**Hand-over after the visit: reception robot for bank and office lobbies**

The customer runs front desks for banks and offices, and its own workshop maintains all the equipment it puts there. It wants a wheeled reception robot with a touch screen, a face that turns and nods, and two arms that only point. The robot greets visitors, talks and listens, reads cards, prints a ticket and leads the way on one mapped floor. They need 50 a year.

- Screen of at least 12 in, its middle 1.0 to 1.3 m above the floor. Visitors press it with up to 30 N.
- Takes ISO 7810 ID-1 cards, by slot and contactless, and 80 mm receipt paper.
- At most 700 mm wide and 700 mm deep with its arms down, 1.7 m high and 70 kg.
- Leads at 0.7 m/s, over 1:12 ramps and 10 mm door sills. It must stop before a stair.
- Runs eight hours at a mean 70 W, then charges itself. The docks exist: two sprung plates 50 mm apart, centres 52 mm above the floor, 29.2 V, with an infrared beacon.
- Stays up when somebody shoves its head with 60 N, from any side. An arm's end survives a 100 N pull.
- A child who holds an arm or puts a finger under the chin must not be hurt.
- It needs a stop button. With the power off it stays put on a ramp, yet staff can free it and push it away.
- Technicians change battery, printer and main obstacle sensor on site, with hand tools and the robot standing.

Price aim: parts under €9,000 a robot, and no more than €30,000 for all tooling.

We cut, bend, weld, machine and assemble in house. Our suppliers cover castings, mouldings, formed and printed plastics, extrusions, springs, rubber, coatings and circuit boards.

The designer's answer:

## What a shove at head height asks of the base

I plan for 55 kg, or 540 N. A 60 N shove at the brow, 1.525 m up, is 92 N m, and that settles the footprint before anything else does.

| Choice | Taken | Rejected, and why |
|---|---|---|
| Support | Four castors, two driven wheels between them | Three points: spread to the 700 mm limit they span about 496 x 516 mm, with an inscribed radius of 156 mm. 540 N x 0.156 m = 84 N m, under the 92 |
| Driven wheels | On sprung arms | Fixed: at the foot of a 1:12 ramp the middle wheels hang 213 / 12 / 2 = 8.9 mm clear |
| Nodding | The head rests on a lever | Fixed to the servo: 4 N m at 60 mm pinches a finger with 67 N |
| Large shells | Vacuum-formed | Injection-moulded: a tool for one half-metre shell could take the whole tooling budget |

The castors stand 390 x 426 mm apart. With a 23 mm trail swung inward, the nearest tipping line is 172 mm from the middle, which gives 540 x 0.172 = 93 N m: no real margin over the 92, and the wheel springs' upward push takes from it. Skids under the skirts reach out to 292 mm and catch the robot once it tilts. The battery lies low, between the wheels.

## Wheels that keep their grip on a ramp

Each wheel is a 165 mm hub motor on a trailing arm. The spring gives 54 N at 161 mm from the pivot, and the wheel stands at 108 mm. With the wheel's own 38 N, that puts 54 x 161 / 108 + 38 = 119 N on the floor. At a friction of 0.5, two wheels grip with about 120 N. The arm droops 15 mm.

A spring-applied brake on each motor holds 2 x 5 N m / 0.0825 m = 121 N, as much as the tyres grip with. A 1:12 ramp pulls with 45 N. A key through a plugged hole in each side skirt releases the brake.

## Stopping before stairs, glass and feet

From 0.7 m/s at 1.5 m/s², after a 50 ms delay, the robot stops in 198 mm. Four drop sensors, two at each end, look at the floor 265 mm beyond the castors' wheels. A lidar scans through the 25 mm slot between base and body. Sonars see glass, and cameras in the waist and under the chin see what overhangs.

The bumper slides 15 mm under 10 mm of foam. A stop from 0.2 m/s takes 23 mm after the switches trip at 1.5 mm, a little more than slide and squeezed foam can give, so the controller holds the robot to 0.15 m/s within 0.5 m of whatever lidar or sonars see in its way. From there it stops in 7.5 + 7.5 = 15 mm, which slide and foam do give.

## Screen, printer and readers on one front

The 13.3 in screen's middle is 1,143 mm high and leans back 30 degrees towards a standing visitor's eyes. Screen, printer and readers sit on one fascia, which hooks into the chest, slides up 7 mm and is locked by one screw from below. Foam pads take up its play: under a press it moves 0.4 mm at most before it meets the chest.

## Arms and a head that people touch

| Axis | Needs | Drive gives | What carries the load |
|---|---|---|---|
| Wheel | Ramp plus 0.5 m/s²: (45 + 28) N x 0.0825 / 2 = 3.0 N m | 5 N m rated | Axle: 120 N x 32 mm, about 12 MPa |
| Shoulder | 1 kg x 9.81 x 0.204 m x sin 60° = 1.7 N m | 4 N m, limited by current | 100 N x 0.49 m = 49 N m: 1,400 N on each 6002 bearing, 148 MPa in the 15 mm C45 shaft |
| Neck yaw | 0.04 kg m² x 5 rad/s² = 0.2 N m | 0.8 x 2 = 1.6 N m | 60 N at the brow: about 490 N on the upper 6806 bearing |
| Neck pitch | About 0.9 N m at full nod, an estimate | 2.5 N m rated | Brass journal and an 8 mm bearing |

A friction clutch in each shoulder slips at 4.5 N m, or 9 N at the arm's end. The arms have no wires to tear. The servo lifts the head but can't pull it down, so a finger under the chin feels about 0.9 / 0.06 = 15 N. The neck's collar is a ball about the pitch axis, which keeps its gap to the head at 2 mm at every angle. The pitch axis lies 1,370 mm up, so that the chin stays about 28 mm off the shoulder cover at full nod and turn. With the axis 24 mm lower it would come within 4 mm, and ISO 13854 asks 25 mm for a finger.

## Skins and frame at fifty a year

| Pieces | Material | Process, and what it asks |
|---|---|---|
| Skirts, body, chest, arm shells | ABS, 2.4 to 3 mm | Vacuum forming and routing; 3 degrees of draft at the body's and chest's seams |
| Head, fascia, waist, ribs, seam strips | PA12 | Powder printing; bosses and curved seats cost no tool |
| Face window | Acrylic | Vacuum forming |
| Chassis plate | S355, 4 mm | Laser, tapped, powder-coated |
| Skeleton | S235, 20 mm square tube and plate | Sawn and laser-cut, MIG-welded |
| Wheel arms, forks, shoulder blocks | 6061-T6 | Milling |
| Trays, yoke, brackets | Mostly 5052-H32 | Laser and bending; inside radius 1.5 thicknesses |
| Neck housing, spindle | 6061-T6 | Turning |
| Shoulder shaft | C45 | Turning |
| Bumper; fender | Acetal; 5052-H32 | Routing; laser and rolling |

The fascia is 469 mm long, too long for our supplier's powder bed, so it is bonded from two pieces. Four posts carry the upper body. The shove puts 60 x 1.199 / 0.13 / 2 = 277 N on each, or 2.6 MPa. Bending between the side rails adds 15 N x 155 mm / 637 mm³ = 4 MPa, so strength doesn't set their wall.

## Power and cables

Eight lithium iron phosphate cells in series suit the dock's 29.2 V. The pack holds 25.6 V x 30 Ah = 768 Wh, and the day needs 560.

Motors, servos, screens, printer, readers, sensors, computers and wheel driver are bought. The power board and two identical controller boards are ours. Power and data rise through separate 44 mm ways with nylon liners. The head's cables pass through the hollow yaw spindle.

A latching button on the back cuts all drives and applies the brakes; the computers stay on.

## Building it, and opening it again

The chassis gets castors, wheels, bumper and electronics first, then pillars, deck and skeleton. Shoulder and neck drives go on a beam at the top. The front tray, front shells, rear trays, rear shells, head and arms follow. Lidar, battery, the front and rear skirts and the fender come last, so they also come off first.

With fender and front skirt off, four screws free the lidar downward. With rear skirt and clamp off, the battery slides out backward. With the fascia unhooked, four screws at its back free the printer.

## Check against the brief

| Target | Verdict |
|---|---|
| 700 x 700 mm, 1.7 m high | Met: 621 wide over the arms, 618 deep from foam to charging contacts, 1,565 high |
| 70 kg | Estimate 55 kg; to be weighed |
| Screen size and height | Met: 13.3 in, 1,143 mm |
| 30 N press | To be tested |
| Cards and paper | Met: card slot 58 mm, contactless pad, paper slot 82 mm |
| 0.7 m/s | Met: it takes 81 rpm on 165 mm wheels, and 150 W at 5 N m is 286 rpm |
| 1:12 ramp | Met: 3.0 N m of 5, and 73 N of the 120 N grip. At the ramp's foot the drooping wheels press with about 78 N each, which grips with 78 N against 23 + 28 = 51 N |
| 10 mm sill | Missed from a standing start: a 50 mm castor under 75 N needs 100 N at a square edge, and two need 200 against 120 N of grip. With a run-up, to be tested. The castors must grow to at least 100 mm, with the chassis raised over them: two then need 2 x 75 x 30 / 40 = 113 N. The driven wheels need a friction of 39 / 72.5 = 0.54 to climb the edge themselves, so their tyres must grip with at least 0.6, which has to be tested |
| Stop before a stair | To be tested. Level: 198 mm against 265. Down a 1:12 ramp, if only the brakes act, grip allows (120 - 45) / 55 = 1.36 m/s², or 180 + 35 = 215 mm. Brakes of 4 N m would leave 97 - 45 = 52 N, or 0.95 m/s², and take 259 + 35 = 294 mm, which is too long: each brake must give at least 4.3 N m at its weakest, or the controller must slow the robot down ramps |
| Eight hours | Met: 768 / 70 = 11 h |
| Docks | Contacts match; docking to be tested |
| 60 N shove | To be tested. Castors lift from about 35 N, since the wheel springs push up; a sudden, lasting push topples it at an estimated 62 N |
| 100 N arm pull | Shaft and bearings hold: 148 MPa against at least 305 for normalised C45, and 1,400 N against a 6002's static 2,850 N; whole arm to be tested |
| Child's hand | Low forces by design; to be tested |
| Stop button; holding and freeing | Brakes and grip hold 120 N against 45; release by key; circuit to be tested |
| Site service | Met for battery, printer and lidar. The upper computer needs arms and rear shells off, which is a workshop job |
| Price and tooling | Not costed. Formed shells, printed small parts and bought drives serve it, but parts and tools must be priced against €9,000 and €30,000 before release |

Two weak spots remain. A hard push of about 80 N at the head still tips the robot, and curing that would take a wider base. The skids must move outward, for which the depth leaves 82 mm, or 41 at each end; how far, to give a sudden push a clear margin over 60 N, has to be worked out. The castors gain little there, since their larger wheels swing at least 25 mm wider and use up most of that room. The bumper doesn't cover a stop from full speed. A scanner low in front must see feet in time, and its failure must slow the robot to what the bumper can stop.

None of these changes is in the model that follows yet, and all of them hold up its release. Next:

1. Lay out the base afresh round its new castors, and reckon the tipping again.
2. Choose tyres and foot scanner within the price, and measure grip at a sill and stops down a ramp.
3. Try the gap under the chin with a finger gauge.

design.py (build123d, millimetres) builds the pieces and their assembly, and ends with product, the parts list, where each made piece names the folder of its shop programs. Its other words: bodies: what moves as one, the first standing still; joins: how the copies of a body hold; joints: a tree, each at 0 in the pose drawn; stops: copies that meet at the end of a range; couples: gears, screws, belts and cables; rolls: how it runs on the floor; springs: their two ends; cables: drawn only; order: each copy with the way it comes from, and how far; show: about six seconds of the product at work; along: threaded on before the wire is fixed; bends: pressed aside as the other moves; yearly: how many are made in a year; spec: the ratings, loads, sizes and flows of such a product; drives: what moves each axis; tools: tool points with their payload. Part 1 of 6:

FILE: design.py
"""Reception and self-service robot: wheeled base, kiosk chest, two flippers, turning and nodding head."""

import math
from bisect import bisect
from functools import cache

from build123d import *


# ---------------------------------------------------------------- outer form
SEAM = 0.6  # between two shells
BOND = 0.1  # glue line under ribs and bezels
SNUG = 0.03  # under a shell that is screwed down
PRINT_WALL = 2.5  # sintered nylon covers
SHELL_DRAFT = 3  # formed shells, at their seams

# Base: (height, half width, fullness); it is as deep as wide. A fullness of 2 is a circle, 6 nearly a square
BASE_HALF = 292  # its foot fills out to a rounded square, so that the castors stand far apart
BASE_ROWS = [(5, BASE_HALF - 1, 4), (45, BASE_HALF, 4), (140, 277, 3.1), (220, 266, 2.6), (305, 252, 2.45)]
SKIRT_LOW, SKIRT_TOP = 25, 290
SKIRT_SPLIT = 118  # the upright seams lie this far before and behind the axle
SKIRT_WALL = 3
DECK_TOP, DECK_EDGE, DECK_WALL = 299, 12, 2.9

# Lower body: (height, half width, half depth, fullness)
LOWER_ROWS = [(295, 253, 250, 2.6), (426, 243, 239, 2.55), (542, 231, 226, 2.45), (657, 215, 208, 2.3), (766, 199, 190, 2.15), (915, 177, 165, 2.1)]
HEM = 325
LOWER_WALL = 2.8
COLLAR_Z, COLLAR_TILT = 781, 31  # the collar's plane on the centre line, and its rise to the back
COLLAR_HIGH, COLLAR_EDGE, COLLAR_WALL = 15, 34, 2.7
COLLAR_PLANE = Plane(Pos(0, 0, COLLAR_Z) * Rot(COLLAR_TILT, 0, 0))

# Waist and chest: (height, half width, front, back); the front is cut off by the kiosk plane
WAIST_LOW, WAIST_HALF, WAIST_FRONT = 684, 147, 146
CHEST_ROWS = [(660, 147, 330, 124), (800, 147, 330, 124), (826, 154, 335, 125), (850, 171, 372, 128), (880, 183, 350, 133), (915, 193, 300, 138), (955, 201, 256, 142),
              (1010, 206, 220, 143), (1060, 205, 191, 143), (1118, 200, 166, 139), (1173, 192, 145, 132), (1225, 178, 133, 121), (1280, 157, 132, 104)]
CHEST_FULL = 3
CHEST_LOW, CHEST_TOP = 828, 1257
CHEST_WALL, CHEST_EDGE = 2.8, 8
KIOSK_Y, KIOSK_TILT = -72, 22  # the flat that carries the fascia: its top edge, and how it leans back
KIOSK = Plane(Pos(0, KIOSK_Y, CHEST_TOP) * Rot(90 - KIOSK_TILT, 0, 0))  # y runs up the slope, z to the visitor

# Shoulder cover: (step, height, half width, front, back, fullness of the front)
COVER_ROWS = [(0, 1248, 169, 92, 115, 8), (1, 1263, 163, 86, 109, 7), (2, 1275, 155, 77, 99, 6), (3, 1281, 143, 64, 84, 4.5), (4, 1283, 122, 46, 60, 3.5), (5, 1284, 84, 22, 28, 3)]
COVER_RISE, COVER_RISE_Y, COVER_RISE_RUN = 10, 48, 24  # its top rises behind the neck, and stays low wherever the chin dips

# Head, about the pitch axis
PITCH_Z = 1370  # leaves a finger over 25 between chin and shoulder cover at full nod and turn
HEAD_HALF, HEAD_UP, HEAD_DOWN = 150, 143, 97  # from its widest line
HEAD_MID_Y, HEAD_MID_Z = -30, 52
HEAD_FRONT, HEAD_BACK = 86, 146
CROWN_FULL, CHIN_FULL, BROW_FULL, NAPE_FULL = 2.7, 3, 2.9, 2.3
NAPE_LIFT, NAPE_RUN = 0.25, 0.45  # of its depth and length: the underside rises behind the neck, and leaves room for a finger when the head looks up
VISOR_Y, HEAD_SPLIT = -87, -14
VISOR_LAND = 1  # the visor's rim ends square, since a feather edge doesn't form in nylon powder

# Flipper, about the shoulder: x outward, z up its length. Rows: (z, rise of the white half, depth of the black half)
SHOULDER_Z, FLIPPER_X, FLIPPER_SPLAY = 1150, 229, 7.4
FLIPPER_TOP, FLIPPER_TIP, FLIPPER_BOW = 82, -490, 14
FLIPPER_HALF, FLIPPER_TAPER, FLIPPER_FULL, FLIPPER_SECTION = 64, 0.07, 3.1, 2.3
FLIPPER_ROWS = [(-520, 15, 34), (-400, 24, 31), (-310, 29, 29), (-240, 29, 29), (-160, 26, 30), (-115, 24, 35), (-70, 23, 50), (0, 24, 62), (110, 27, 56)]
FLIPPER_WALL = 2.4
FLIPPER_ROOT = 209  # the flat that faces the chest
FLIPPER = Pos(FLIPPER_X, 0, 0) * Rot(0, -FLIPPER_SPLAY, 0)  # in the shoulder's frame

UP = (Align.CENTER, Align.CENTER, Align.MIN)
DOWN = (Align.CENTER, Align.CENTER, Align.MAX)


def sin(degrees):
    return math.sin(math.radians(degrees))


def cos(degrees):
    return math.cos(math.radians(degrees))


def steps(start, end, count):
    return [start + (end - start) * k / count for k in range(count + 1)]


def blend(rows, at):
    """The other columns of rows where the first is at, on curves that don't overshoot."""
    k = min(max(bisect([row[0] for row in rows], at) - 1, 0), len(rows) - 2)
    rates = [[(v - u) / (b[0] - a[0]) for u, v in zip(a, b)] for a, b in zip(rows, rows[1:])]
    slopes = [rates[0], *([2 * p * q / (p + q) if p * q > 0 else 0 for p, q in zip(a, b)] for a, b in zip(rates, rates[1:])), rates[-1]]
    h = rows[k + 1][0] - rows[k][0]
    t = (at - rows[k][0]) / h
    return [(1 + 2 * t) * (1 - t) ** 2 * a + t * (1 - t) ** 2 * h * p + t * t * (3 - 2 * t) * b + t * t * (t - 1) * h * q
            for a, b, p, q in zip(rows[k], rows[k + 1], slopes[k], slopes[k + 1])][1:]


def oval(turn, full):
    """A point of the unit outline of that fullness."""
    reach = (abs(cos(turn)) ** full + abs(sin(turn)) ** full) ** (-1 / full)
    return reach * cos(turn), reach * sin(turn)


def drafted(half, y, fade):
    """The half width of a shell that leaves its tool along y: it has draft at the seam, until its own curve gives enough."""
    return half - sin(SHELL_DRAFT) * fade * math.tanh(abs(y) / fade)


def outward(skin, turn, level):
    """The normal of a skin, which is a function of the turn round it and the level along it."""
    return (skin(turn + 0.1, level) - skin(turn - 0.1, level)).cross(skin(turn, level + 0.01) - skin(turn, level - 0.01)).normalized()


def seat(skin, turn, level, depth=0):
    """The plane that touches a skin there, or lies that deep under it; x is level, z points out."""
    normal = outward(skin, turn, level)
    return Plane(skin(turn, level) - normal * depth, Vector(0, 0, 1).cross(normal), normal)


def hull(skin, levels, depth=0, count=48):
    """The solid inside a skin, or inside the surface that lies that deep under it."""
    rings = [[skin(turn, level) - outward(skin, turn, level) * depth for turn in steps(0, 360, count)[:-1]] for level in levels]
    for ring in (rings[0], rings[-1]):  # the two ends are flat
        middle = sum(ring, Vector()) / count
        normal = sum(((a - middle).cross(b - middle) for a, b in zip(ring, ring[1:] + ring[:1])), Vector()).normalized()
        ring[:] = [p - normal * (p - middle).dot(normal) for p in ring]
    return Solid.make_loft([Wire([Edge.make_spline(ring, periodic=True, parameters=list(range(count + 1)))]) for ring in rings])


def block(x0, x1, y0, y1, z0, z1, on=Plane.XY):
    """A box between those coordinates of a plane."""
    return Solid.make_box(abs(x1 - x0), abs(y1 - y0), abs(z1 - z0), Plane(on.from_local_coords((min(x0, x1), min(y0, y1), min(z0, z1))), on.x_dir, on.z_dir))


def rod(d, z0, z1, on=Plane.XY, x=0, y=0):
    """A cylinder along the z of a plane."""
    return Solid.make_cylinder(d / 2, abs(z1 - z0), Plane(on.from_local_coords((x, y, min(z0, z1))), on.x_dir, on.z_dir))


def slab(width, height, radius, z0, z1, on=Plane.XY, x=0, y=0):
    """A prism with round corners along the z of a plane."""
    with BuildPart(mode=Mode.PRIVATE) as prism:
        with BuildSketch(Plane(on.from_local_coords((x, y, min(z0, z1))), on.x_dir, on.z_dir)):
            SlotOverall(width, height) if 2 * radius >= height else RectangleRounded(width, height, radius)
        extrude(amount=abs(z1 - z0))
    return prism.part.solid()


def grid(wide, high, x=0, y=0):
    """The four corners of a hole pattern."""
    return [(x + i * wide / 2, y + k * high / 2) for k in (-1, 1) for i in (-1, 1)]


def pair(apart, y=0, x=0):
    return [(x - apart / 2, y), (x + apart / 2, y)]


def ring_of(d, count=4, first=45):
    return [(d / 2 * cos(first + 360 * k / count), d / 2 * sin(first + 360 * k / count)) for k in range(count)]


def spots(on, points, z=0, over=False):
    """Places on a plane or location, at height z; over: turned upside down."""
    on = on.location if isinstance(on, Plane) else on
    return [on * Pos(x, y, z) * Rot(180 * over, 0, 0) for x, y in points]


def base_skin(turn, z):
    half, full = blend(BASE_ROWS, z)
    x, y = oval(turn, full)
    return Vector(half * x, half * y, z)


def deck_skin(turn, lean):
    """lean runs from the skirt (0) round the edge to the flat top (90)."""
    half, full = blend(BASE_ROWS, SKIRT_TOP)
    half -= DECK_EDGE * (1 - cos(max(lean, 0))) + lean / 40
    x, y = oval(turn, full)
    return Vector(half * x, half * y, SKIRT_TOP + (DECK_TOP - SKIRT_TOP) * sin(lean) / sin(84))


def lower_skin(turn, z):
    half, deep, full = blend(LOWER_ROWS, z)
    x, y = oval(turn, full)
    return Vector(drafted(half, deep * y, 30) * x, deep * y, z)


def under_collar(turn, drop=0):
    """The height at which the lower body meets the collar's plane, or one that lies drop under it."""
    z = COLLAR_Z
    for _ in range(8):
        z = COLLAR_Z - drop + lower_skin(turn, z).Y * sin(COLLAR_TILT) / cos(COLLAR_TILT)
    return z


def collar_skin(turn, lean):
    """On the collar's plane; lean runs from the rim (0) round the edge to the flat top (90)."""
    rim = COLLAR_PLANE.to_local_coords(lower_skin(turn, under_collar(turn)))
    inward = COLLAR_EDGE * (1 - cos(max(lean, 0))) + lean / 15
    return Vector(rim.X, rim.Y) * (1 - inward / rim.length) + Vector(0, 0, COLLAR_HIGH * sin(lean) / sin(84))


def chest_skin(turn, z):
    half, front, back = blend(CHEST_ROWS, z)
    x, y = oval(turn, CHEST_FULL)
    deep = back if y > 0 else front
    return Vector(drafted(half, deep * y, deep / 3.5) * x, deep * y, z)


def waist_skin(turn, z):
    x, y = oval(turn, CHEST_FULL)
    return Vector(WAIST_HALF * x, WAIST_FRONT * y, z)


def cover_skin(turn, step):
    z, half, front, back, full = blend(COVER_ROWS, step)
    x, y = oval(turn, CHEST_FULL if sin(turn) > 0 else full)
    y *= back if y > 0 else front
    return Vector(half * x, y, z + COVER_RISE * (1 + math.tanh((y - COVER_RISE_Y) / COVER_RISE_RUN)) / 2 * min(step / 3, 1))


def head_skin(turn, lean):
    """lean runs from the nape (-90) to the middle of the face (90)."""
    size, along = oval(lean, BROW_FULL if lean > 0 else NAPE_FULL)
    x, z = oval(turn, CROWN_FULL if sin(turn) > 0 else CHIN_FULL)
    down = HEAD_DOWN * (1 - NAPE_LIFT * math.tanh((min(along, 0) / NAPE_RUN) ** 2))
    return Vector(HEAD_HALF * size * x, HEAD_MID_Y - along * (HEAD_FRONT if lean > 0 else HEAD_BACK), HEAD_MID_Z + size * z * (HEAD_UP if z > 0 else down))


def bow(z):
    """How far the flipper's seam bows outward."""
    return 4 * FLIPPER_BOW * (z - FLIPPER_TIP) * (FLIPPER_TOP - z) / (FLIPPER_TOP - FLIPPER_TIP) ** 2


def flipper_skin(turn, lean):
    """lean runs from the tip (-90) to the shoulder's end (90)."""
    size, along = oval(lean, FLIPPER_FULL)
    down = (FLIPPER_TOP - FLIPPER_TIP) / 2 * along
    z = (FLIPPER_TOP + FLIPPER_TIP) / 2 + down
    x, y = oval(turn + 90, FLIPPER_SECTION)
    return Vector(bow(z) + size * x * blend(FLIPPER_ROWS, z)[x < 0], size * y * (FLIPPER_HALF + FLIPPER_TAPER * down), z)


@cache
def base_body(depth=0):
    return hull(base_skin, steps(8, 302, 10), depth)


@cache
def deck_body(depth=0):
    return hull(deck_skin, steps(-36, 84, 8), depth)


@cache
def lower_body(depth=0):
    return hull(lower_skin, steps(298, 912, 8), depth)


@cache
def collar_body(depth=0):
    return hull(collar_skin, steps(-36, 84, 10), depth)


@cache
def chest_hull(depth=0):
    return hull(chest_skin, [664, 672, 684, 700, 720, 740, 760, 776, *steps(790, 910, 8), 932, 960, *steps(995, 1240, 7), 1260, 1275], depth, 64)


@cache
def chest_body(depth=0):
    """Waist and chest, with the flat for the fascia."""
    body = chest_hull(depth) - block(-300, 300, -800, 100, -depth, 400, KIOSK)
    flat = min(body.faces().filter_by(GeomType.PLANE), key=lambda face: (face.normal_at() - KIOSK.z_dir).length)
    return body.fillet(CHEST_EDGE - depth, [edge for edge in flat.edges() if edge.geom_type != GeomType.LINE]) if depth < CHEST_EDGE - 1 else body


@cache
def waist_body(depth=0):
    return hull(waist_skin, (WAIST_LOW - 10, CHEST_LOW + 10), depth)


@cache
def cover_body(depth=0):
    return hull(cover_skin, steps(0.02, 4.98, 10), depth, 64)


@cache
def head_body(depth=0):
    return hull(head_skin, steps(-87, 87, 22), depth, 40)


@cache
def flipper_body(depth=0):
    return hull(flipper_skin, steps(-84, 84, 24), depth, 28)


def flipper_seam(side):
    """In x and z."""
    return Edge.make_three_point_arc(*[(bow(z) + side * BOND, 0, z) for z in steps(FLIPPER_TIP - 20, FLIPPER_TOP + 20, 2)])


@cache
def flipper_side(side):
    """All that lies on one side of the flipper's bowed seam."""
    with BuildPart(mode=Mode.PRIVATE) as half:
        with BuildSketch(Plane.XZ):
            with BuildLine():
                seam = ThreePointArc(*[Plane.XZ.to_local_coords(flipper_seam(side) @ t) for t in (0, 0.5, 1)])
                Polyline(seam @ 1, (side * 100, FLIPPER_TOP + 20), (side * 100, FLIPPER_TIP - 20), seam @ 0)
            make_face()
        extrude(amount=120, both=True)
    return half.part


# Fascia: its face is flat round the screen and curves upright below it
FASCIA_HALF, FASCIA_TOP_HALF, FASCIA_CORNER, FASCIA_EDGE = 166, 160, 42, 5
SCREEN_Y, SCREEN_Z, SCREEN_TILT = -155, 1143, 30
SCREEN = Plane(Pos(0, SCREEN_Y, SCREEN_Z) * Rot(90 - SCREEN_TILT, 0, 0))
FASCIA_FLAT, FASCIA_RADIUS, FASCIA_LONG = 105, 452, 469  # flat below the screen's middle, curve, length down the slope
FASCIA_WALL, FASCIA_BOW = 3, 6  # its lower edge bows down in the middle
PANEL_TILT = 16  # of the face at the printer and the readers


def fascia_point(lean, depth=0):
    """(y, z) on the fascia's curve, where it leans back by that angle."""
    centre = SCREEN.from_local_coords((0, -FASCIA_FLAT, -FASCIA_RADIUS))
    return centre.Y - (FASCIA_RADIUS - depth) * cos(lean), centre.Z + (FASCIA_RADIUS - depth) * sin(lean)


PANEL = Plane(Pos(0, *fascia_point(PANEL_TILT)) * Rot(90 - PANEL_TILT, 0, 0))


@cache
def fascia_profile(depth=0):
    """All that lies behind the fascia's face, or more than that depth behind it."""
    top = SCREEN.from_local_coords((0, 170, -depth))
    arc = [fascia_point(lean, depth) for lean in (SCREEN_TILT, PANEL_TILT, -6)]
    with BuildPart(mode=Mode.PRIVATE) as profile:
        with BuildSketch(Plane.YZ):
            with BuildLine():
                ThreePointArc(*arc)
                Polyline(arc[2], (0, arc[2][1]), (0, top.Z), (top.Y, top.Z), arc[0])
            make_face()
        extrude(amount=200, both=True)
    return profile.part


@cache
def fascia_body(depth=0):
    with BuildPart(mode=Mode.PRIVATE) as body:
        with BuildSketch(KIOSK.offset(-1 if depth else 0)) as outline:
            side = [(FASCIA_TOP_HALF - depth, 20), (FASCIA_HALF - depth, -260), (FASCIA_HALF - depth, depth - FASCIA_LONG + FASCIA_BOW)]
            with BuildLine():
                rim = Polyline(*side[::-1], *[(-x, y) for x, y in side])
                ThreePointArc(rim @ 1, (0, depth - FASCIA_LONG), rim @ 0)
            make_face()
            fillet(outline.vertices().group_by(Axis.Y)[1], 3000)
            fillet(outline.vertices().group_by(Axis.Y)[0], FASCIA_CORNER - depth)
        extrude(amount=80, dir=KIOSK.z_dir)
        add(fascia_profile(depth), mode=Mode.INTERSECT)
        front = [face for face in body.faces() if face.normal_at().dot(KIOSK.z_dir) > 0.8]
        fillet([edge for face in front for edge in face.edges() if edge.center().Z < CHEST_TOP and (abs(edge.center().X) > 1 or edge.center().Z < CHEST_LOW + 20)], FASCIA_EDGE - depth)
    return body.part & block(-200, 200, -300, 0, 700, CHEST_TOP - depth)


# ---------------------------------------------------------------- layout
CLEAR = {2: 2.4, 3: 3.4, 4: 4.5, 5: 5.5, 6: 6.6, 8: 9}  # clearance holes
PITCH = {2: 0.4, 3: 0.5, 4: 0.7, 5: 0.8, 6: 1, 8: 1.25, 12: 1.75}
PILOT = {2.9: 2.2, 3.5: 2.7}  # for thread-forming screws
LEAD_IN = 0.5
GRIP, PRESS = 0.01, 0.02  # interference of a bearing's seat, and of the hole for a pin or bush
DOWEL, DOWEL_DEEP, DOWEL_HOLE = (4, 12), 8, 4.1  # pressed into a block, and a drilled hole in the plate that it stands on
DOWEL_SEAT = (DOWEL[0] - PRESS, DOWEL_DEEP + 1.5)
FLOOR = Plane.XY
FRONT = Plane.XZ  # seen from ahead: y is the height
BACK = Plane((0, 0, 0), (-1, 0, 0), (0, 1, 0))  # seen from behind
ALONG = Rot(0, 90, 0)  # lays a round piece along x
AHEAD, ASTERN = 270, 90  # turns round a skin
QUARTERS = [Rot(0, 0, turn) for turn in (0, 90, 180, 270)]

# Chassis
CHASSIS_Z, CHASSIS_T, CHASSIS_WIDE, CHASSIS_CORNER = 70, 4, 544, 130
CHASSIS_TOP = CHASSIS_Z + CHASSIS_T
SIDES = (1, -1)  # the robot's left, at +x, and its right
WHEEL_D, WHEEL_WIDE, TRACK = 165, 48, 380
AXLE_Z, AXLE_D, AXLE_FLATS, AXLE_LONG, AXLE_BORE = WHEEL_D / 2, 16, 14, 36, 9
BRAKE_D, BRAKE_LONG, BRAKE_GAP, BRAKE_NECK, RELEASE_KEY = 87, 36, 1, 20, 6  # a quarter turn of a key in its middle releases it, to push the robot by hand
BRAKE_END = WHEEL_WIDE / 2 + BRAKE_GAP + BRAKE_LONG
ARM_X, ARM_WIDE, PIVOT_Y, PIVOT_Z = 146, 24, -108, 38  # the pivot lies low, so that driving and braking change the wheel's load little
ARM_BOSS, ARM_TOP, ARM_TAIL_Z, ARM_CLAMP_Z, ARM_END = 12, 114, 103, 76, 79
ARM_WAY_CORNER, MOTOR_WAY = 12, (56, 32)  # in the chassis: the arm's window is well rounded beside the front pillar, and the motor's leads hang free at full droop
AXLE_CAP_T, AXLE_SCREWS = 8, [(0, -17), (0, 17)]  # the cap bears on the axle's flat alone; its screws are tightened in turn to 5 N m
BUSH_D, BUSH_LONG, BUSH_FLANGE, PIVOT_D = 12, 8, 2, 8  # ISO 2795 bushes in an H7 seat, on an ISO 7379 shoulder screw
FORK_WIDE, FORK_LONG, FORK_GAP, FORK_FLOOR = 40, 36, 28.4, 12
FORK_SCREWS, FORK_DOWELS = [(0, -11), (0, 11)], [(-14, -12), (14, 6)]
FORKS = [Pos(side * ARM_X, PIVOT_Y, CHASSIS_Z) * Rot(0, 180, 0) for side in SIDES]  # they hang under the chassis
DROOP, BUMP = 7.9, 5.4  # degrees of the wheel arm: 15 and 10 at the wheel, for a 1:12 ramp or a 10 mm sill
SPRING_Y, SPRING_D, SPRING_WIRE, SPRING_COILS = 53, 36, 2.8, 8
SPRING_FITTED, SPRING_FREE = 70, 96  # 120 N on each wheel, 80 N at a ramp's foot and 50 N at full droop: they let go as the robot tilts, and the castors carry three fifths of it
SPRING_Z, SPRING_POCKET, POST_SLOT = ARM_TOP - 2, SPRING_D + 0.6, (30, 10.6)  # the spring's seat in the arm's tail, and the slot that its post passes
BUFFER_HIGH, POST_STOP = 6, 15.8  # the stops under and over the tail
CASTORS, CASTOR_HOLES, CASTOR_TRAIL, CASTOR_D = grid(390, 426), grid(48, 48), 23, 50  # as far out as they can swivel inside the skirts
SKID_Z = 12  # the skids under the chassis' rim clear a 10 mm sill; they land at 6 to 14 degrees of tilt, as the castors stand, and it overturns at over 30
# Each drop sensor sees the floor 265 ahead of its castor's wheel; from 0.7 m/s the robot stops in 200 (1.5 m/s2, after 50 ms)
DROP_DIP, DROP_SPLAY, DROP_D, DROP_NOSE = 30, 10, 12, 10  # degrees down and outward; its M12 x 1 barrel, and how far that stands out of the bracket
DROP_BRACKET_T, DROP_BRACKET_LEGS, DROP_BRACKET_LIP = 2, (20, 52), 24
CORNERS = [Pos(x, y, CHASSIS_TOP) * Rot(0, 0, math.copysign(90, y) - math.copysign(DROP_SPLAY, x * y)) for x, y in CASTORS]  # x is the way that the sensor looks
BATTERY, BATTERY_Y, STRAP_T, STRAP_WIDE, STRAP_PAD = (170, 220, 130), 25, 1.5, 40, 2
BATTERY_SOCKET, BATTERY_DATA = 92, -30
STRAP_Y = 60
STRAP_SCREWS = grid(208, 22, 0, STRAP_Y)
CLAMP_T, CLAMP_WIDE, CLAMP_HIGH, CLAMP_FOOT = 2, 120, 44, 18  # with the rear skirt and this clamp off, the battery slides out backward
CLAMP_Y = BATTERY_Y + BATTERY[1] / 2 + STRAP_PAD - 0.3  # it squeezes its pad by 0.3
CLAMP_SCREWS = pair(80, CLAMP_Y + CLAMP_FOOT)
PILLARS, PILLAR_D = grid(216, 180, 0, 30), 22
DRIVER_Y, DRIVER, DRIVER_HOLES = -142, (124, 76, 32), grid(136, 50)
CONTACTOR_AT, CONTACTOR, CONTACTOR_HOLES = (-198, 122), (44, 42, 46), pair(58)
FUSE_AT, FUSE_BOX, FUSE_HOLES = (198, 122), (60, 44, 28), pair(72)
BREAKER_Z, BREAKER, BREAKER_NECK, BREAKER_BOSS = 247, (46, 36, 44), 16, 2
CHARGE_Y, CHARGE_Z, CHARGE_APART, CHARGE_D = BASE_HALF - 23, 52, 50, 16  # they meet the dock's sprung plates
CHARGE_WAY, CHARGE_WAY_D = (100, 232), 16  # their leads come up through the chassis
CHARGE_SPIGOT, CHARGE_WALL, LUG_WASHER = 10, 8, (15, 5.3, 1.2)  # the lug is clamped on copper, not on the block
BUMPER_T, BUMPER_HALF, BUMPER_BACK, BUMPER_TRAVEL = 10, 135, -232, 15
BUMPER_NOSE = -BASE_HALF - BUMPER_TRAVEL - 3
FENDER_T, FENDER_HIGH, FENDER_Z, FENDER_PAD = 3, 62, 61, 10  # the strip that wraps round both front corners, and its foam
FENDER_FLAT, FENDER_RADIUS, FENDER_WRAP, FENDER_END = 2 * BUMPER_HALF, 160, 60, 12
FENDER_NOTCH, FENDER_NOTCH_DEEP, FENDER_NOTCH_CORNER = (18, 35), 20, 6  # each front drop sensor looks through a notch, from and to these degrees round the wing
FENDER_SCREWS, FENDER_TAP = [(x, CHASSIS_TOP + BUMPER_T / 2 - FENDER_Z) for x in (-90, 0, 90)], 15
FENDER = FRONT.location * Pos(0, FENDER_Z, -BUMPER_NOSE)
BUMPER_GUIDES, BUMPER_SPRING_X, BUMPER_SPRING = pair(220, BUMPER_BACK - 12), 70, (6.5, 0.6, 42, 58)  # spring: outside, wire, fitted, free
GUIDE_WASHER = (12, 6.4, 1.6)  # under each guide's head: it keeps the bumper level, with 0.4 of play
BUMPER_SEAT_Y = BUMPER_BACK + BUMPER_TRAVEL
BUMPER_SEAT_SCREWS = pair(164, BUMPER_SEAT_Y + 10) + pair(60, BUMPER_SEAT_Y + 10)
SWITCH, SWITCH_HOLES, LEVER_ROOM = (20, 10, 6.4), pair(9.5, -2), 0.7
BUMPER_SWITCHES = pair(60, BUMPER_BACK - 22)  # in windows of the bumper, which holds their levers down; a push of 1.5 frees them, and no push can crush them
SKIRT_SCREWS, SKIRT_TAB = pair(110, -262), 9
SKIRT_HEAD_SCREWS, DRIVER_HOLE = pair(110, -226), 10  # those of the side skirts are reached through plugged holes in the deck
DECK_PLATE_Z, DECK_PLATE_T = 278, 2
LIDAR_Y, LIDAR_D, LIDAR_HOLES, LIDAR_TOP = -204, 58, grid(54, 54), 321
LIDAR_PLATE_T, LIDAR_PLATE_SCREWS = 2, grid(92, 40, 0, LIDAR_Y + 24)  # it is screwed on from below: with fender and front skirt off, the lidar comes down and out
LIDAR_Z = DECK_PLATE_Z - LIDAR_PLATE_T
# The frame's four screws are tightened to 20 N m, 12.5 kN each, on bare metal: 45 MPa under the sleeves' tips
SLEEVE_D, SLEEVE_FOOT, FRAME_WASHER = 22, 28, (16, 8.4, 1.6)
CABLE_WAYS, CABLE_WAY_D = pair(80, 30), 44  # up through deck, belly and frame
BELLY_Z, BELLY_T = 324, 2
PEDESTAL_ROOM = 0.7  # under the belly plate, which the sleeves alone carry: the formed deck and the pedestal may stand 0.5 high

# Skeleton
FOOT_Z, PLATE_T, TUBE, TUBE_WALL = BELLY_Z + BELLY_T, 4, 20, 1.5
POST_X, POST_Y, TOP_PLATE_Z, TOP_PLATE_T = 80, 65, 1104, 6
RAIL_HEIGHTS = (640, 900)
BAR_LONG, BAR_HIGH, BAR_TAPS, BAR_HOLES = 170, 25, pair(110), pair(70)
POST_FACE = POST_Y + TUBE / 2
BAR_FACE = POST_FACE + PLATE_T
OUTRIGGER_FACE, OUTRIGGER_T, OUTRIGGER_HIGH = 192, 2, 30
PEG, PEG_HOLE, PEG_FLOAT = (8, 12), 8.5, 1.5  # the lower front hangs on pegs, and its seams alone set it fore and aft
HEM_RIB_Z, HIP_RIB_Z, WAIST_BOSS_Z, KIOSK_RIB_Z, BACK_RIB_Z, CHEST_RIB_Z = 368, 604, 770, 846, 940, 1075
TRAY_SPAN, TRAY_T, LOW_TRAY_Z, HIGH_TRAY_Z = 166, 2, 486, 790
FRONT_BARS = (LOW_TRAY_Z - TRAY_SPAN / 2, LOW_TRAY_Z + TRAY_SPAN / 2, WAIST_BOSS_Z, CHEST_RIB_Z)
REAR_BARS = (*FRONT_BARS[:2], HIGH_TRAY_Z - TRAY_SPAN / 2, HIGH_TRAY_Z + TRAY_SPAN / 2, BACK_RIB_Z, CHEST_RIB_Z)
TRAY_SCREWS = grid(110, TRAY_SPAN)
POWER_TRAY = Plane(BACK.location * Pos(0, LOW_TRAY_Z, BAR_FACE))
COMPUTER_TRAYS = [Plane(FRONT.location * Pos(0, LOW_TRAY_Z, BAR_FACE)), Plane(BACK.location * Pos(0, HIGH_TRAY_Z, BAR_FACE))]
COMPUTER, COMPUTER_HOLES = (116, 112, 42), grid(100, 100)  # VESA 100
COMPUTER_PORTS, PORT_DEEP, PORT_Z = (-45, -27, -9, 9, 27, 45), 9, -22.5  # in its top and bottom edges
BOARD_T, STANDOFF = 1.6, 10
POWER_BOARD, POWER_BOARD_Y, POWER_BOARD_HOLES = (186, 86), 35, [*grid(156, 76), (0, -38), (0, 38)]
POWER_SOCKETS = {"inlet": (-87, 22), "power button": (-87, -6), "control": (-87, -22), "printer": (-40, -30), "computer 2": (-13, -30), "computer 1": (17, -30), "servos": (44, -30),
                 "stop button": (87, 14), "contactor": (87, 3), "controllers": (86, -20)}
CONTROLLER, CONTROLLER_HOLES, SOCKET_PITCH = (100, 100), grid(90, 80), 13
CONTROLLER_SOCKETS = {"supply": (-43, -14), "motor 1": (-15, -29.5), "motor 2": (9, -29.5), "bus": (44, -18), "power": (44, -4), "charge": (30, -30), "CAN": (44, 9), "computer": (44, 20),
                      **{f"pulse {k + 1}": (k * SOCKET_PITCH, 29) for k in range(2)},
                      **{f"{name} {k + 1}": ((k - 2.5) * SOCKET_PITCH, y) for name, y in (("sonar", 42), ("floor", -42)) for k in range(6)}}  # one for each sensor
FAN_AT, FAN, FAN_HOLES = (-38, -40), (60, 25), grid(50, 50)
BEAM_Z, BEAM_T, BEAM_SCREWS = TOP_PLATE_Z + TOP_PLATE_T, 6, grid(144, 64)
BEAM_TOP = BEAM_Z + BEAM_T

# Toothed belts, GT3 3M, 9 wide
BELT_PITCH, BELT_WIDE, BELT_BACK, BELT_LAND, BELT_TOOTH = 3, 9, 0.8, 0.38, 1.1
PULLEY_FACE, PULLEY_RIM = 10.6, 1.2
PULLEY_WIDE = PULLEY_FACE + 2 * PULLEY_RIM
SHOULDER_BELT, NECK_BELT = (40, 20, 75), (60, 30, 85)  # teeth: large pulley, small pulley, belt


def belt_layout(large, small, teeth):
    """Pitch radii, the slope of the straight runs in radians, and the distance between the axes."""
    r1, r2, apart = large * BELT_PITCH / math.tau, small * BELT_PITCH / math.tau, 60
    for _ in range(20):
        slope = math.asin((r1 - r2) / apart)
        apart = (teeth * BELT_PITCH - r1 * (math.pi + 2 * slope) - r2 * (math.pi - 2 * slope)) / (2 * math.cos(slope))
    return r1, r2, slope, apart


def belt_phases(*belt):
    """Where a groove of each pulley lies, in degrees from the line of centres."""
    r1, r2, slope, apart = belt_layout(*belt)
    return [math.degrees(math.pi / 2 - slope + turn) for turn in (BELT_PITCH / 2 / r1, (apart * math.cos(slope) - BELT_PITCH / 2) / r2)]


# Shoulder: x runs outward along its axis; the right one is the left one turned half round
SHOULDERS = [Pos(0, 0, SHOULDER_Z) * Rot(0, 0, turn) for turn in (0, 180)]
SWING_BACK, SWING_AHEAD = 20, 60  # the controller's limits; a flipper that is forced slips on its clutch, and has no wires to tear
BLOCK_IN, BLOCK_OUT, BLOCK_HALF, BLOCK_TOP, BLOCK_LIP = 126, 173, 30, 24, 3
BLOCK_SCREWS, CAP_SCREWS, SOCKET_SCREWS, CAP_T = grid(18, 44, 143), grid(34, 36), [(0, -24), (0, 24)], 3
BLOCK_DOWELS = [(134, -10), (162, 10)]
SHOULDER_BEARING, SHOULDER_SPAN = (15, 32, 9), 35  # 6002
CLUTCH_X, CLUTCH_D, CLUTCH_T, LINING_T, PRESSURE_T, DISC_HIGH = 117, 34, 8, 1, 5, 1.3  # 570 N on two linings: 4.5 N m
SHAFT_FLAT = 6  # from the axis; it drives the clutch's hub and pressure washer
PULLEY_X = CLUTCH_X - LINING_T - PULLEY_WIDE
PRESSURE_X = PULLEY_X - LINING_T - PRESSURE_T
SHAFT_IN, SHAFT_OUT, HUB_X, CROSS_SCREW_X = 88, 230, 199, 219
HUB_D, HUB_FLANGE, SPAR_X, SPAR_T, SPAR_SCREWS = 30, (56, 6), 232, 8, ring_of(42)
MOTOR_Y, MOTOR_X, MOTOR_SCREWS, BRACKET_T = belt_layout(*SHOULDER_BELT)[3], 91, ring_of(28), 3
MOTOR_FOOT_SCREWS = [(MOTOR_X + 26, MOTOR_Y + side * 17) for side in SIDES]
ENCODER_X, ENCODER_T, ENCODER_SCREWS, ENCODER_FOOT_SCREWS = 75, 2, [(0, -9), (0, 9)], [(59, -8), (59, 8)]
ENCODER_MAGNET_D, ENCODER_MAGNET_T = 6, 3  # on the shaft's inner end, with its poles across the axis
SOCKET_FACE, SOCKET_D, SOCKET_POST = 207, 138, 12
SPINE_STATIONS = [(-125, 38), (-220, 34), (-335, 28), (-440, 17)]  # (z, half the distance between its posts)
SPAR_KNEE, SPAR_END, SPAR_HALVES = 45, 235, (24, 16)  # half its width at the spine's first two stations
SPAR_FACE = FLIPPER.inverse() * Pos(SPAR_X, 0, -SPAR_KNEE)  # the spar's bend, as the flipper has it
SPINE_SCREWS = [(y, z) for z, _ in SPINE_STATIONS[:2] for y in (-9, 9)]

# Neck
YAW_RANGE, PITCH_RANGE, OVERRUN = 45, 15, 3  # the controller's limits; hard stops lie just beyond, and guard the cables
NECK_POSTS, NECK_PLATE_Z, NECK_PLATE_T = grid(84, 54), BEAM_TOP + 100, 4
HOUSING_Z, HOUSING_D, HOUSING_HIGH, HOUSING_LIP, HOUSING_SCREWS = NECK_PLATE_Z + NECK_PLATE_T, 68, 50, 6, ring_of(55)
HOUSING_TOP = HOUSING_Z + HOUSING_HIGH
HOUSING_DOWELS, YOKE_SPIGOT = ring_of(55, 2, 0), (24, 2.5)
YAW_BEARING, YAW_SPACER = (30, 42, 7), 30  # 6806
YAW_PULLEY_Z, YAW_HUB, SPINDLE_BORE, SPINDLE_LOW = 1200, 14, 20, 1184
YAW_PIN, YAW_PIN_IN, YAW_PIN_Z = (8, 45), 11, YAW_PULLEY_Z - YAW_HUB / 2  # pins the pulley to the spindle, and stops on the front posts
SERVO, SERVO_NOSE, SERVO_HOLES, HORN_D, HORN_HIGH, HORN_HOLES = (34, 56, 40), 14, grid(25, 18, 0, 27), 24, 6, ring_of(16)
YAW_SERVO = Pos(0, belt_layout(*NECK_BELT)[3], HOUSING_Z) * Rot(0, 180, 0)
BELT_SLACK, BELT_PULL = 5, 1  # the servo slides in so far to take the belt over the flanges, and out to tension it
YOKE_Z, YOKE_T, YOKE_HALF, YOKE_WIDE, YOKE_SCREWS, NECK_COLLAR_SCREWS = 1280, 3, 35, 58, ring_of(33), [(0, -38), (0, 38)]
PITCH_SERVO = Plane((YOKE_HALF, 0, PITCH_Z), (0, 1, 0), (1, 0, 0)).location
PITCH_BEARING = (8, 16, 5)  # 688
PITCH_SEAT = PITCH_BEARING[1] - GRIP
TAIL_WIDE, TAIL_LONG, STOP_RADIUS, STOP_HEAD = 16, 40, 36, 8.5  # the head bracket's tail swings between two screw heads on the yoke
STOP_TURN = PITCH_RANGE + OVERRUN + math.degrees(math.asin((TAIL_WIDE + STOP_HEAD) / 2 / STOP_RADIUS))
PITCH_STOPS = pair(2 * STOP_RADIUS * sin(STOP_TURN), -STOP_RADIUS * cos(STOP_TURN))
NECK_D, NECK_TOP, NECK_SLANTS = 104, PITCH_Z - 7, (12, 25)  # the collar's rim rises to the back: ahead of the axis, and behind it
NECK_BALL, NECK_FLATS, NECK_GAP = 79, 112, 2  # the collar is a ball about the pitch axis, so that the gap under the chin stays too narrow for a finger
HEAD = Pos(0, 0, PITCH_Z)
# The head turns freely on a journal on the servo's horn, and its weight keeps a screw's head on the horn's lever: the servo lifts it, but can't pull it down.
# A finger under the chin feels only that weight, 15 N; looking up, the head still rests on the lever with 0.4 N m
LIFT_D, LIFT_HOLE, LIFT_PLAY, LIFT_REACH, LIFT_HEAD, LIFT_T = 22, 3.2, 0.5, 32, 7, 3
LIFT_LONG = YOKE_T + 2 * LIFT_PLAY
CHEEK_X, FACE_PLATE_Y, FACE_PLATE_T = YOKE_HALF + HORN_HIGH + LIFT_PLAY, -76, 3
FACE_Z, FACE_WINDOW, FACE_PANEL, FACE_WINDOW_WALL = 67, (206, 132, 13), (203, 135, 8), 2.7
FACE_PLATE_SCREWS, FACE_PANEL_SCREWS, WEB_SCREWS = grid(222, 64, 0, FACE_Z), grid(150, 70, 0, FACE_Z), grid(40, 56, 0, 92)
BROW_Z, PANEL_WAY_Z, PANEL_WAY_D = 155, 36, 30
BROW_SCREWS = pair(17, BROW_Z)
HEAD_SCREWS = [*pair(224, HEAD_MID_Z - 42), *pair(224, HEAD_MID_Z + 72)]


def turned(outside, inside=()):
    """The half section of a turned piece. Steps are (diameter, length) up from z = 0; every edge that stands out has a lead-in."""
    def wall(sizes, way):
        z, points = 0, []
        for k, (d, length) in enumerate(sizes):
            before, after = (sizes[i][0] if 0 <= i < len(sizes) else None for i in (k - 1, k + 1))
            edge = [LEAD_IN * (other is None or way * (d - other) > 3 * LEAD_IN) for other in (before, after)]
            points += [(d / 2 - way * edge[0], z), (d / 2, z + edge[0]), (d / 2, z + length - edge[1]), (d / 2 - way * edge[1], z + length)]
            z += length
        return list(dict.fromkeys(points))
    outer = wall(outside, 1)
    return outer, wall(inside, -1) if inside else [(0, 0), (0, outer[-1][1])]


def revolved(outside, inside=()):
    outer, inner = turned(outside, inside)
    with BuildPart(mode=Mode.PRIVATE) as piece:
        with BuildSketch(Plane.XZ):
            Polygon(*outer, *inner[::-1], align=None)
        revolve(axis=Axis.Z)
    return piece.part


def tapped(size, deep, places):
    """Blind tapped holes down from those places; the drill goes three pitches further."""
    return [hole for place in places for hole in (rod(size, -deep, 0, Plane(place)), rod(size - PITCH[size], -deep - 3 * PITCH[size], 0, Plane(place)))]


def dowelled(places):
    """Blind reamed holes down from those places."""
    return [rod(DOWEL_SEAT[0], -DOWEL_SEAT[1], 0, Plane(place)) for place in places]


def cut(*solids):
    """Takes solids, and lists of them, out of the piece in hand."""
    add([one for item in solids for one in (item if isinstance(item, list) else [item])], mode=Mode.SUBTRACT)


def holes(d, points):
    """Round holes in the sketch in hand."""
    add([Face(Wire.make_circle(d / 2)).moved(Pos(point)) for point in points], mode=Mode.SUBTRACT)


BEND_RADIUS, BEND_K = 1.5, 0.43  # inside radius in thicknesses, and where the neutral line lies


def allowance(thick, angle=90, rolled=None):
    """rolled: the inside radius of a bend that is rolled."""
    return math.radians(abs(angle)) * (rolled + thick / 2 if rolled else (BEND_RADIUS + BEND_K) * thick)


def unfolded(thick, *lengths):
    """Flat distance from the middle of the base to a place beyond square bends; lengths run to and between the middles of the sheet's legs."""
    return sum(lengths) - (len(lengths) - 1) * (2 * (BEND_RADIUS + 0.5) * thick - allowance(thick))


def bend_line(thick, *lengths):
    """Flat distance to the middle of the bend that follows those lengths."""
    return unfolded(thick, *lengths) - (BEND_RADIUS + 0.5) * thick + allowance(thick) / 2


def folded(flat, thick, bends, rolled=None):
    """Bends a flat sketch on lines across x. bends: (x of the line, angle up), from the base at x = 0 outward."""
    pieces, radius = [], rolled or BEND_RADIUS * thick
    sheet = Solid.extrude(flat.face(), (0, 0, thick))
    for way in (1, -1):
        place, start = Location(), 0
        for line, angle in [bend for bend in bends if bend[0] * way > 0]:
            begin, end = (line + k * way * allowance(thick, angle, rolled) / 2 for k in (-1, 1))
            leg = sheet & block(start, begin, -500, 500, 0, thick)
            hinge = Axis((begin, 0, thick + radius if angle > 0 else -radius), (0, -way * math.copysign(1, angle), 0))
            edge = leg.faces().filter_by(Axis.X).group_by(Axis.X)[-1 if way > 0 else 0]
            pieces += [solid.moved(place) for solid in (*leg.solids(), *(Solid.revolve(face, abs(angle), hinge) for face in edge))]
            place = place * Pos(hinge.position) * Location((0, 0, 0), hinge.direction, abs(angle)) * Pos(-hinge.position) * Pos(begin - end, 0, 0)
            start = end
        pieces += [solid.moved(place) for solid in (sheet & block(start, way * 1000, -500, 500, 0, thick)).solids()]
    with BuildPart(mode=Mode.PRIVATE) as bent:
        add(pieces)
    return bent.part


# ---------------------------------------------------------------- formed shells
def head_seat(body, skin, turn, level):
    """The plane on which a screw's head bears on that body."""
    place = seat(skin, turn, level)
    return place.offset(max((point - place.origin).dot(place.z_dir) for point, _ in body.find_intersection_points(Axis(place.origin, place.z_dir))))


def skirt_seat(turn, beside, z):
    """For a screw in the base, that far beside the middle of the face at that turn."""
    half, full = blend(BASE_ROWS, z)
    return head_seat(base_body(), base_skin, turn + math.degrees(math.atan2(beside, (half ** full - abs(beside) ** full) ** (1 / full))), z)


LAP, LAP_RIB = 18, 5  # the strips behind the seams reach this far under each shell, and have a rib this wide
SONAR_D, SONAR_BODY, SONAR_HOLE = 22, 16, 16.2
BELLY_SONARS = [seat(lower_skin, AHEAD + side * 3.3, 532, -BOND) for side in SIDES]
CORNER_SONARS = [head_seat(base_body(), base_skin, AHEAD + side * 49, z).offset(2 * BOND) for side in SIDES for z in (264, 239)]
REAR_SONARS = [head_seat(base_body(), base_skin, ASTERN + side * 20, 170).offset(BOND) for side in SIDES]
DOCK_RECEIVERS = [head_seat(base_body(), base_skin, ASTERN + side * 7, 120).offset(BOND) for side in SIDES]
DROP_SENSORS = [Plane(corner * Pos(-DROP_BRACKET_LEGS[0], 0, DROP_BRACKET_LEGS[1] + DROP_BRACKET_T / 2) * Rot(0, 90 + DROP_DIP, 0) * Pos(-DROP_BRACKET_LIP, 0, DROP_BRACKET_T / 2))
                for corner in CORNERS]  # on the bracket's face; z is the beam
DROP_WINDOW = (24, 20)  # where the beam leaves the skirt
GROOVE_D, GROOVE_DEEP = 3, 0.9
GROOVES = [(27, 24, 63), (47, 29, 64), (67, 27, 66), (87, 31, 65)]  # (drop under the collar, first and last turn from straight ahead)
SPEAKER_SLOTS = [(27, 41), (27, 45), (47, 41), (47, 45), (47, 49), (47, 53), (67, 44), (67, 48), (67, 52), (67, 56), (87, 48), (87, 52), (87, 56)]  # (drop, turn)
SLOT_WIDE, SLOT_TURN, HIP_TURN, SPEAKER_Z = 4, 1.7, 49, 628
OVAL_TURN, OVAL_Z, OVAL_WIDE, OVAL_HIGH = 73, 515, 12, 52  # the oval line on each flank: half sizes in degrees and mm
WELL_D = 9  # for the screws of the rear shells
DOOR, DOOR_Z, DOOR_GAP = (210, 150, 20), 486, 1  # service door: width, height, corner
DOOR_SEATS = [seat(lower_skin, ASTERN + side * 22, DOOR_Z + rise) for side in SIDES for rise in (-61, 61)]
DOOR_VENTS, VENT = [(x, DOOR_Z + z) for x in (-34, 34) for z in range(-50, 1, 10)], (56, 5)
BACK_VENTS = [(x, z) for x in (-34, 34) for z in range(1130, 1171, 10)]
STOP_SEAT, BUTTON_SEAT = seat(chest_skin, ASTERN, 1030, -0.1), seat(chest_skin, ASTERN, 982, -0.08)
STOP_HOLE, BUTTON_HOLE, SHAFT_HOLE = 22.3, 19.2, 24
BREAKER_SEAT, BREAKER_HOLE, BREAKER_PANEL_T = skirt_seat(ASTERN, 0, BREAKER_Z).offset(-SKIRT_WALL - 0.5), 24, 3
BREAKER_BACK = -BREAKER_PANEL_T - BREAKER_BOSS - BREAKER[2]
REAR_SKIRT_SEATS = [skirt_seat(ASTERN, x, z - SKIRT_TAB / 2) for z in (CHASSIS_Z, DECK_PLATE_Z) for x, _ in SKIRT_SCREWS]  # it is screwed from outside
FRONT_SKIRT_SEATS = [skirt_seat(AHEAD, x, CHASSIS_Z - SKIRT_TAB / 2) for x, _ in SKIRT_SCREWS]  # and so is the front one, behind the fender
RELEASE_SEAT = skirt_seat(180, 0, AXLE_Z)  # the plugged hole for the brake's key
SKIRT_SEAM_SEATS = {end: [skirt_seat(end + side * 90, -side * (SKIRT_SPLIT + LAP / 2), z) for side in SIDES for z in (50, 140, 230)] for end in (AHEAD, ASTERN)}
LOWER_SEAM_SEATS = [head_seat(lower_body(), lower_skin, ASTERN - side * 87.5, z) for side in SIDES for z in (395, 560, 725)]
CHEST_SEAM_SEATS = [head_seat(chest_hull(), chest_skin, ASTERN - side * 86, z) for side in SIDES for z in (890, 1030)]
BUMPER_SLOT = (2 * BUMPER_HALF + 14, BUMPER_T + 3)
KIOSK_WINDOWS = [(282, 114, 8, -12, 926), (240, 106, 8, 0, 1148)]  # behind the fascia, for its units and to reach the shoulders' drives: width, height, corner, x, z
MIC_WAY, MIC_WAY_D = (40, -19), 12  # for the microphones' cable
FASCIA_HOOKS, HOOK_HOLE, HOOK_SLIDE = [*pair(240, -20), *pair(280, -258), *pair(230, -440)], 16, 7  # the fascia hooks in, slides up, and is locked from below
HOOK_HOLES = [(x, y - HOOK_SLIDE / 2) for x, y in FASCIA_HOOKS]
# The formed wall varies, so its flat is faced to 2.4 from the side that lay on the tool; a foam pad beside each hook takes up the 0.4 of play, with 75 N in all
KIOSK_FACED, FASCIA_PAD, PAD_SQUEEZE = 0.4, (20, 4), 1.2
FASCIA_PADS, PAD_SEAT = [(x - math.copysign(24, x), y) for x, y in FASCIA_HOOKS], FASCIA_PAD[1] - PAD_SQUEEZE - KIOSK_FACED
COLLAR_HOLES, COLLAR_HOLE_D, COLLAR_GAP = pair(194, -159), 5, 2


def skirt(inward):
    """The part of the base's wall that lies within that box."""
    with BuildPart(mode=Mode.PRIVATE) as shell:
        add(base_body() & inward)
        cut(base_body(SKIRT_WALL))
    return shell.part


def bumper_slot():
    return slab(*BUMPER_SLOT, 5, 200, 300, FRONT, 0, CHASSIS_TOP + BUMPER_T / 2)


def drop_windows(sensors):
    points = [max((point for point, _ in base_body(SKIRT_WALL).find_intersection_points(Axis(sensor.origin, sensor.z_dir))), key=sensor.z_dir.dot) for sensor in sensors]
    return [slab(*DROP_WINDOW, 5, -point.Y - 20, -point.Y + 20, FRONT, point.X, point.Z) for point in points]

def screw_holes(seats):
    return [rod(CLEAR[3], -8, 4, place) for place in seats]


def make_front_skirt():
    with BuildPart() as shell:
        add(skirt(block(-300, 300, -SKIRT_SPLIT - SEAM, -300, SKIRT_LOW, SKIRT_TOP - SEAM)))
        cut([rod(SONAR_HOLE, -8, 4, place) for place in CORNER_SONARS], bumper_slot(), drop_windows(DROP_SENSORS[:2]), screw_holes(SKIRT_SEAM_SEATS[AHEAD] + FRONT_SKIRT_SEATS))
    return shell.part


def contact_holes():
    return [rod(CHARGE_D + 2, 250, 300, BACK, *point) for point in pair(CHARGE_APART, CHARGE_Z)]


def make_rear_skirt():
    with BuildPart() as shell:
        add(skirt(block(-300, 300, SKIRT_SPLIT + SEAM, 300, SKIRT_LOW, SKIRT_TOP - SEAM)))
        cut(contact_holes(), rod(BREAKER_HOLE, -4, 8, BREAKER_SEAT), [rod(SONAR_HOLE, -8, 4, place) for place in REAR_SONARS + DOCK_RECEIVERS],
            drop_windows(DROP_SENSORS[2:]), screw_holes(SKIRT_SEAM_SEATS[ASTERN] + REAR_SKIRT_SEATS))
    return shell.part


def make_side_skirt():
    with BuildPart() as shell:
        add(skirt(block(-300, -100, -SKIRT_SPLIT, SKIRT_SPLIT, SKIRT_LOW, SKIRT_TOP - SEAM)))
        cut(rod(DRIVER_HOLE, -8, 4, RELEASE_SEAT))
    return shell.part


DECK_HOLES = [(LIDAR_D + 3, (0, LIDAR_Y)), *[(CABLE_WAY_D, point) for point in CABLE_WAYS], *[(SLEEVE_D + 0.5, point) for point in PILLARS]]
DECK_SCREWS = [tuple((quarter * Pos(point)).position)[:2] for quarter in QUARTERS for point in SKIRT_HEAD_SCREWS]
DECK_PLUGS = [(x, y) for x, y in DECK_SCREWS if abs(x) > abs(y)]  # under the hem at each side


def make_deck():
    with BuildPart() as shell:
        add(deck_body() & block(-300, 300, -300, 300, SKIRT_TOP, DECK_TOP + 1))
        cut(deck_body(DECK_WALL))
        cut([rod(d, SKIRT_TOP, DECK_TOP + 1, FLOOR, *point) for d, point in DECK_HOLES], [rod(DRIVER_HOLE, SKIRT_TOP, DECK_TOP + 1, FLOOR, *point) for point in DECK_PLUGS])
    return shell.part


def groove_point(side, drop, turn, depth=0):
    turn = AHEAD + side * turn
    return seat(lower_skin, turn, under_collar(turn, drop), depth).origin


def groove_paths(side):
    """The middle lines of the round grooves on one hip and flank; they run out at both ends."""
    depth, run_out = GROOVE_DEEP - GROOVE_D / 2, GROOVE_DEEP + 0.4
    hips = [[groove_point(side, drop, turn, depth - run_out * (k / 6 - 1) ** 4) for k, turn in enumerate(steps(first - 2, last + 2, 12))] for drop, first, last in GROOVES]
    flank = [seat(lower_skin, AHEAD + side * (OVAL_TURN - OVAL_WIDE * oval(a, 2.6)[0]), OVAL_Z + OVAL_HIGH * oval(a, 2.6)[1], depth - run_out * (a / 170) ** 12).origin for a in steps(-170, 170, 34)]
    return [Edge.make_spline(points) for points in (*hips, flank)]


def hip_way(side):
    return Vector(side * sin(HIP_TURN), -cos(HIP_TURN), 0)


def speaker_slots(side):
    """Each slot's middle with x along it, and its length."""
    ends = [[groove_point(side, drop, turn + end * SLOT_TURN / 2) for end in (-1, 1)] for drop, turn in SPEAKER_SLOTS]
    runs = [(b - a) - hip_way(side) * (b - a).dot(hip_way(side)) for a, b in ends]
    return [(Plane((a + b) / 2, run, hip_way(side)), run.length + SLOT_WIDE) for (a, b), run in zip(ends, runs)]


@cache
def lower_shell(side):
    with BuildPart(mode=Mode.PRIVATE) as shell:
        add(lower_body() & block(-300, 300, side * SEAM / 2, side * 300, HEM, 900))
        cut(block(-300, 300, -400, 400, 0, 300, COLLAR_PLANE))
        cut(lower_body(LOWER_WALL))
    return shell.part


def make_lower_front():
    with BuildPart() as shell:
        add(lower_shell(-1))
        cut([rod(SONAR_HOLE, -8, 4, place) for place in BELLY_SONARS],
            [Solid.sweep(Face(Wire.make_circle(GROOVE_D / 2, Plane(path @ 0, z_dir=path % 0))), path) for side in SIDES for path in groove_paths(side)])
        cut([slab(length, SLOT_WIDE, SLOT_WIDE / 2, -7, 4, place) for side in SIDES for place, length in speaker_slots(side)])
    return shell.part


def wells(view, *heights):
    return [rod(WELL_D, 90, 300, view, x, z) for z in heights for x, _ in BAR_TAPS]


def door_prism(margin=0):
    wide, high, corner = DOOR
    return slab(wide + 2 * margin, high + 2 * margin, corner + margin, 150, 300, BACK, 0, DOOR_Z)


def vents(points):
    return [slab(*VENT, VENT[1] / 2, 100, 300, BACK, *point) for point in points]


def make_lower_rear():
    with BuildPart() as shell:
        add(lower_shell(1))
        cut(wells(BACK, HEM_RIB_Z, HIP_RIB_Z), door_prism(), screw_holes(LOWER_SEAM_SEATS))
    return shell.part


def make_service_door():
    with BuildPart() as door:
        add(lower_shell(1) & door_prism(-DOOR_GAP))
        cut(vents(DOOR_VENTS), screw_holes(DOOR_SEATS))
    return door.part


def collar_opening():
    """The line on the collar's plane that clears the waist."""
    points = []
    for turn in steps(0, 360, 48)[:-1]:
        skin, z = chest_skin if sin(turn) > 0 else waist_skin, COLLAR_Z
        for _ in range(6):
            z = COLLAR_Z + (skin(turn, z).Y * sin(COLLAR_TILT) + COLLAR_HIGH - COLLAR_WALL / 2) / cos(COLLAR_TILT)
        point = COLLAR_PLANE.to_local_coords(seat(skin, turn, z, -COLLAR_GAP).origin)
        points.append((point.X, point.Y))
    return Edge.make_spline(points, periodic=True)


def collar_half(side):
    with BuildPart(mode=Mode.PRIVATE) as shell:
        add(collar_body() & block(-300, 300, side * SEAM / 2, side * 300, BOND, 50))
        cut(collar_body(COLLAR_WALL))
        cut(Solid.extrude(Face(Wire([collar_opening()])), (0, 0, 50)))
    return shell.part


def make_front_collar():
    with BuildPart() as shell:
        add(collar_half(-1))
        cut([rod(COLLAR_HOLE_D, 5, 30, FLOOR, *point) for point in COLLAR_HOLES])
    return shell.part


def make_rear_collar():
    with BuildPart() as shell:
        add(collar_half(1))
    return shell.part
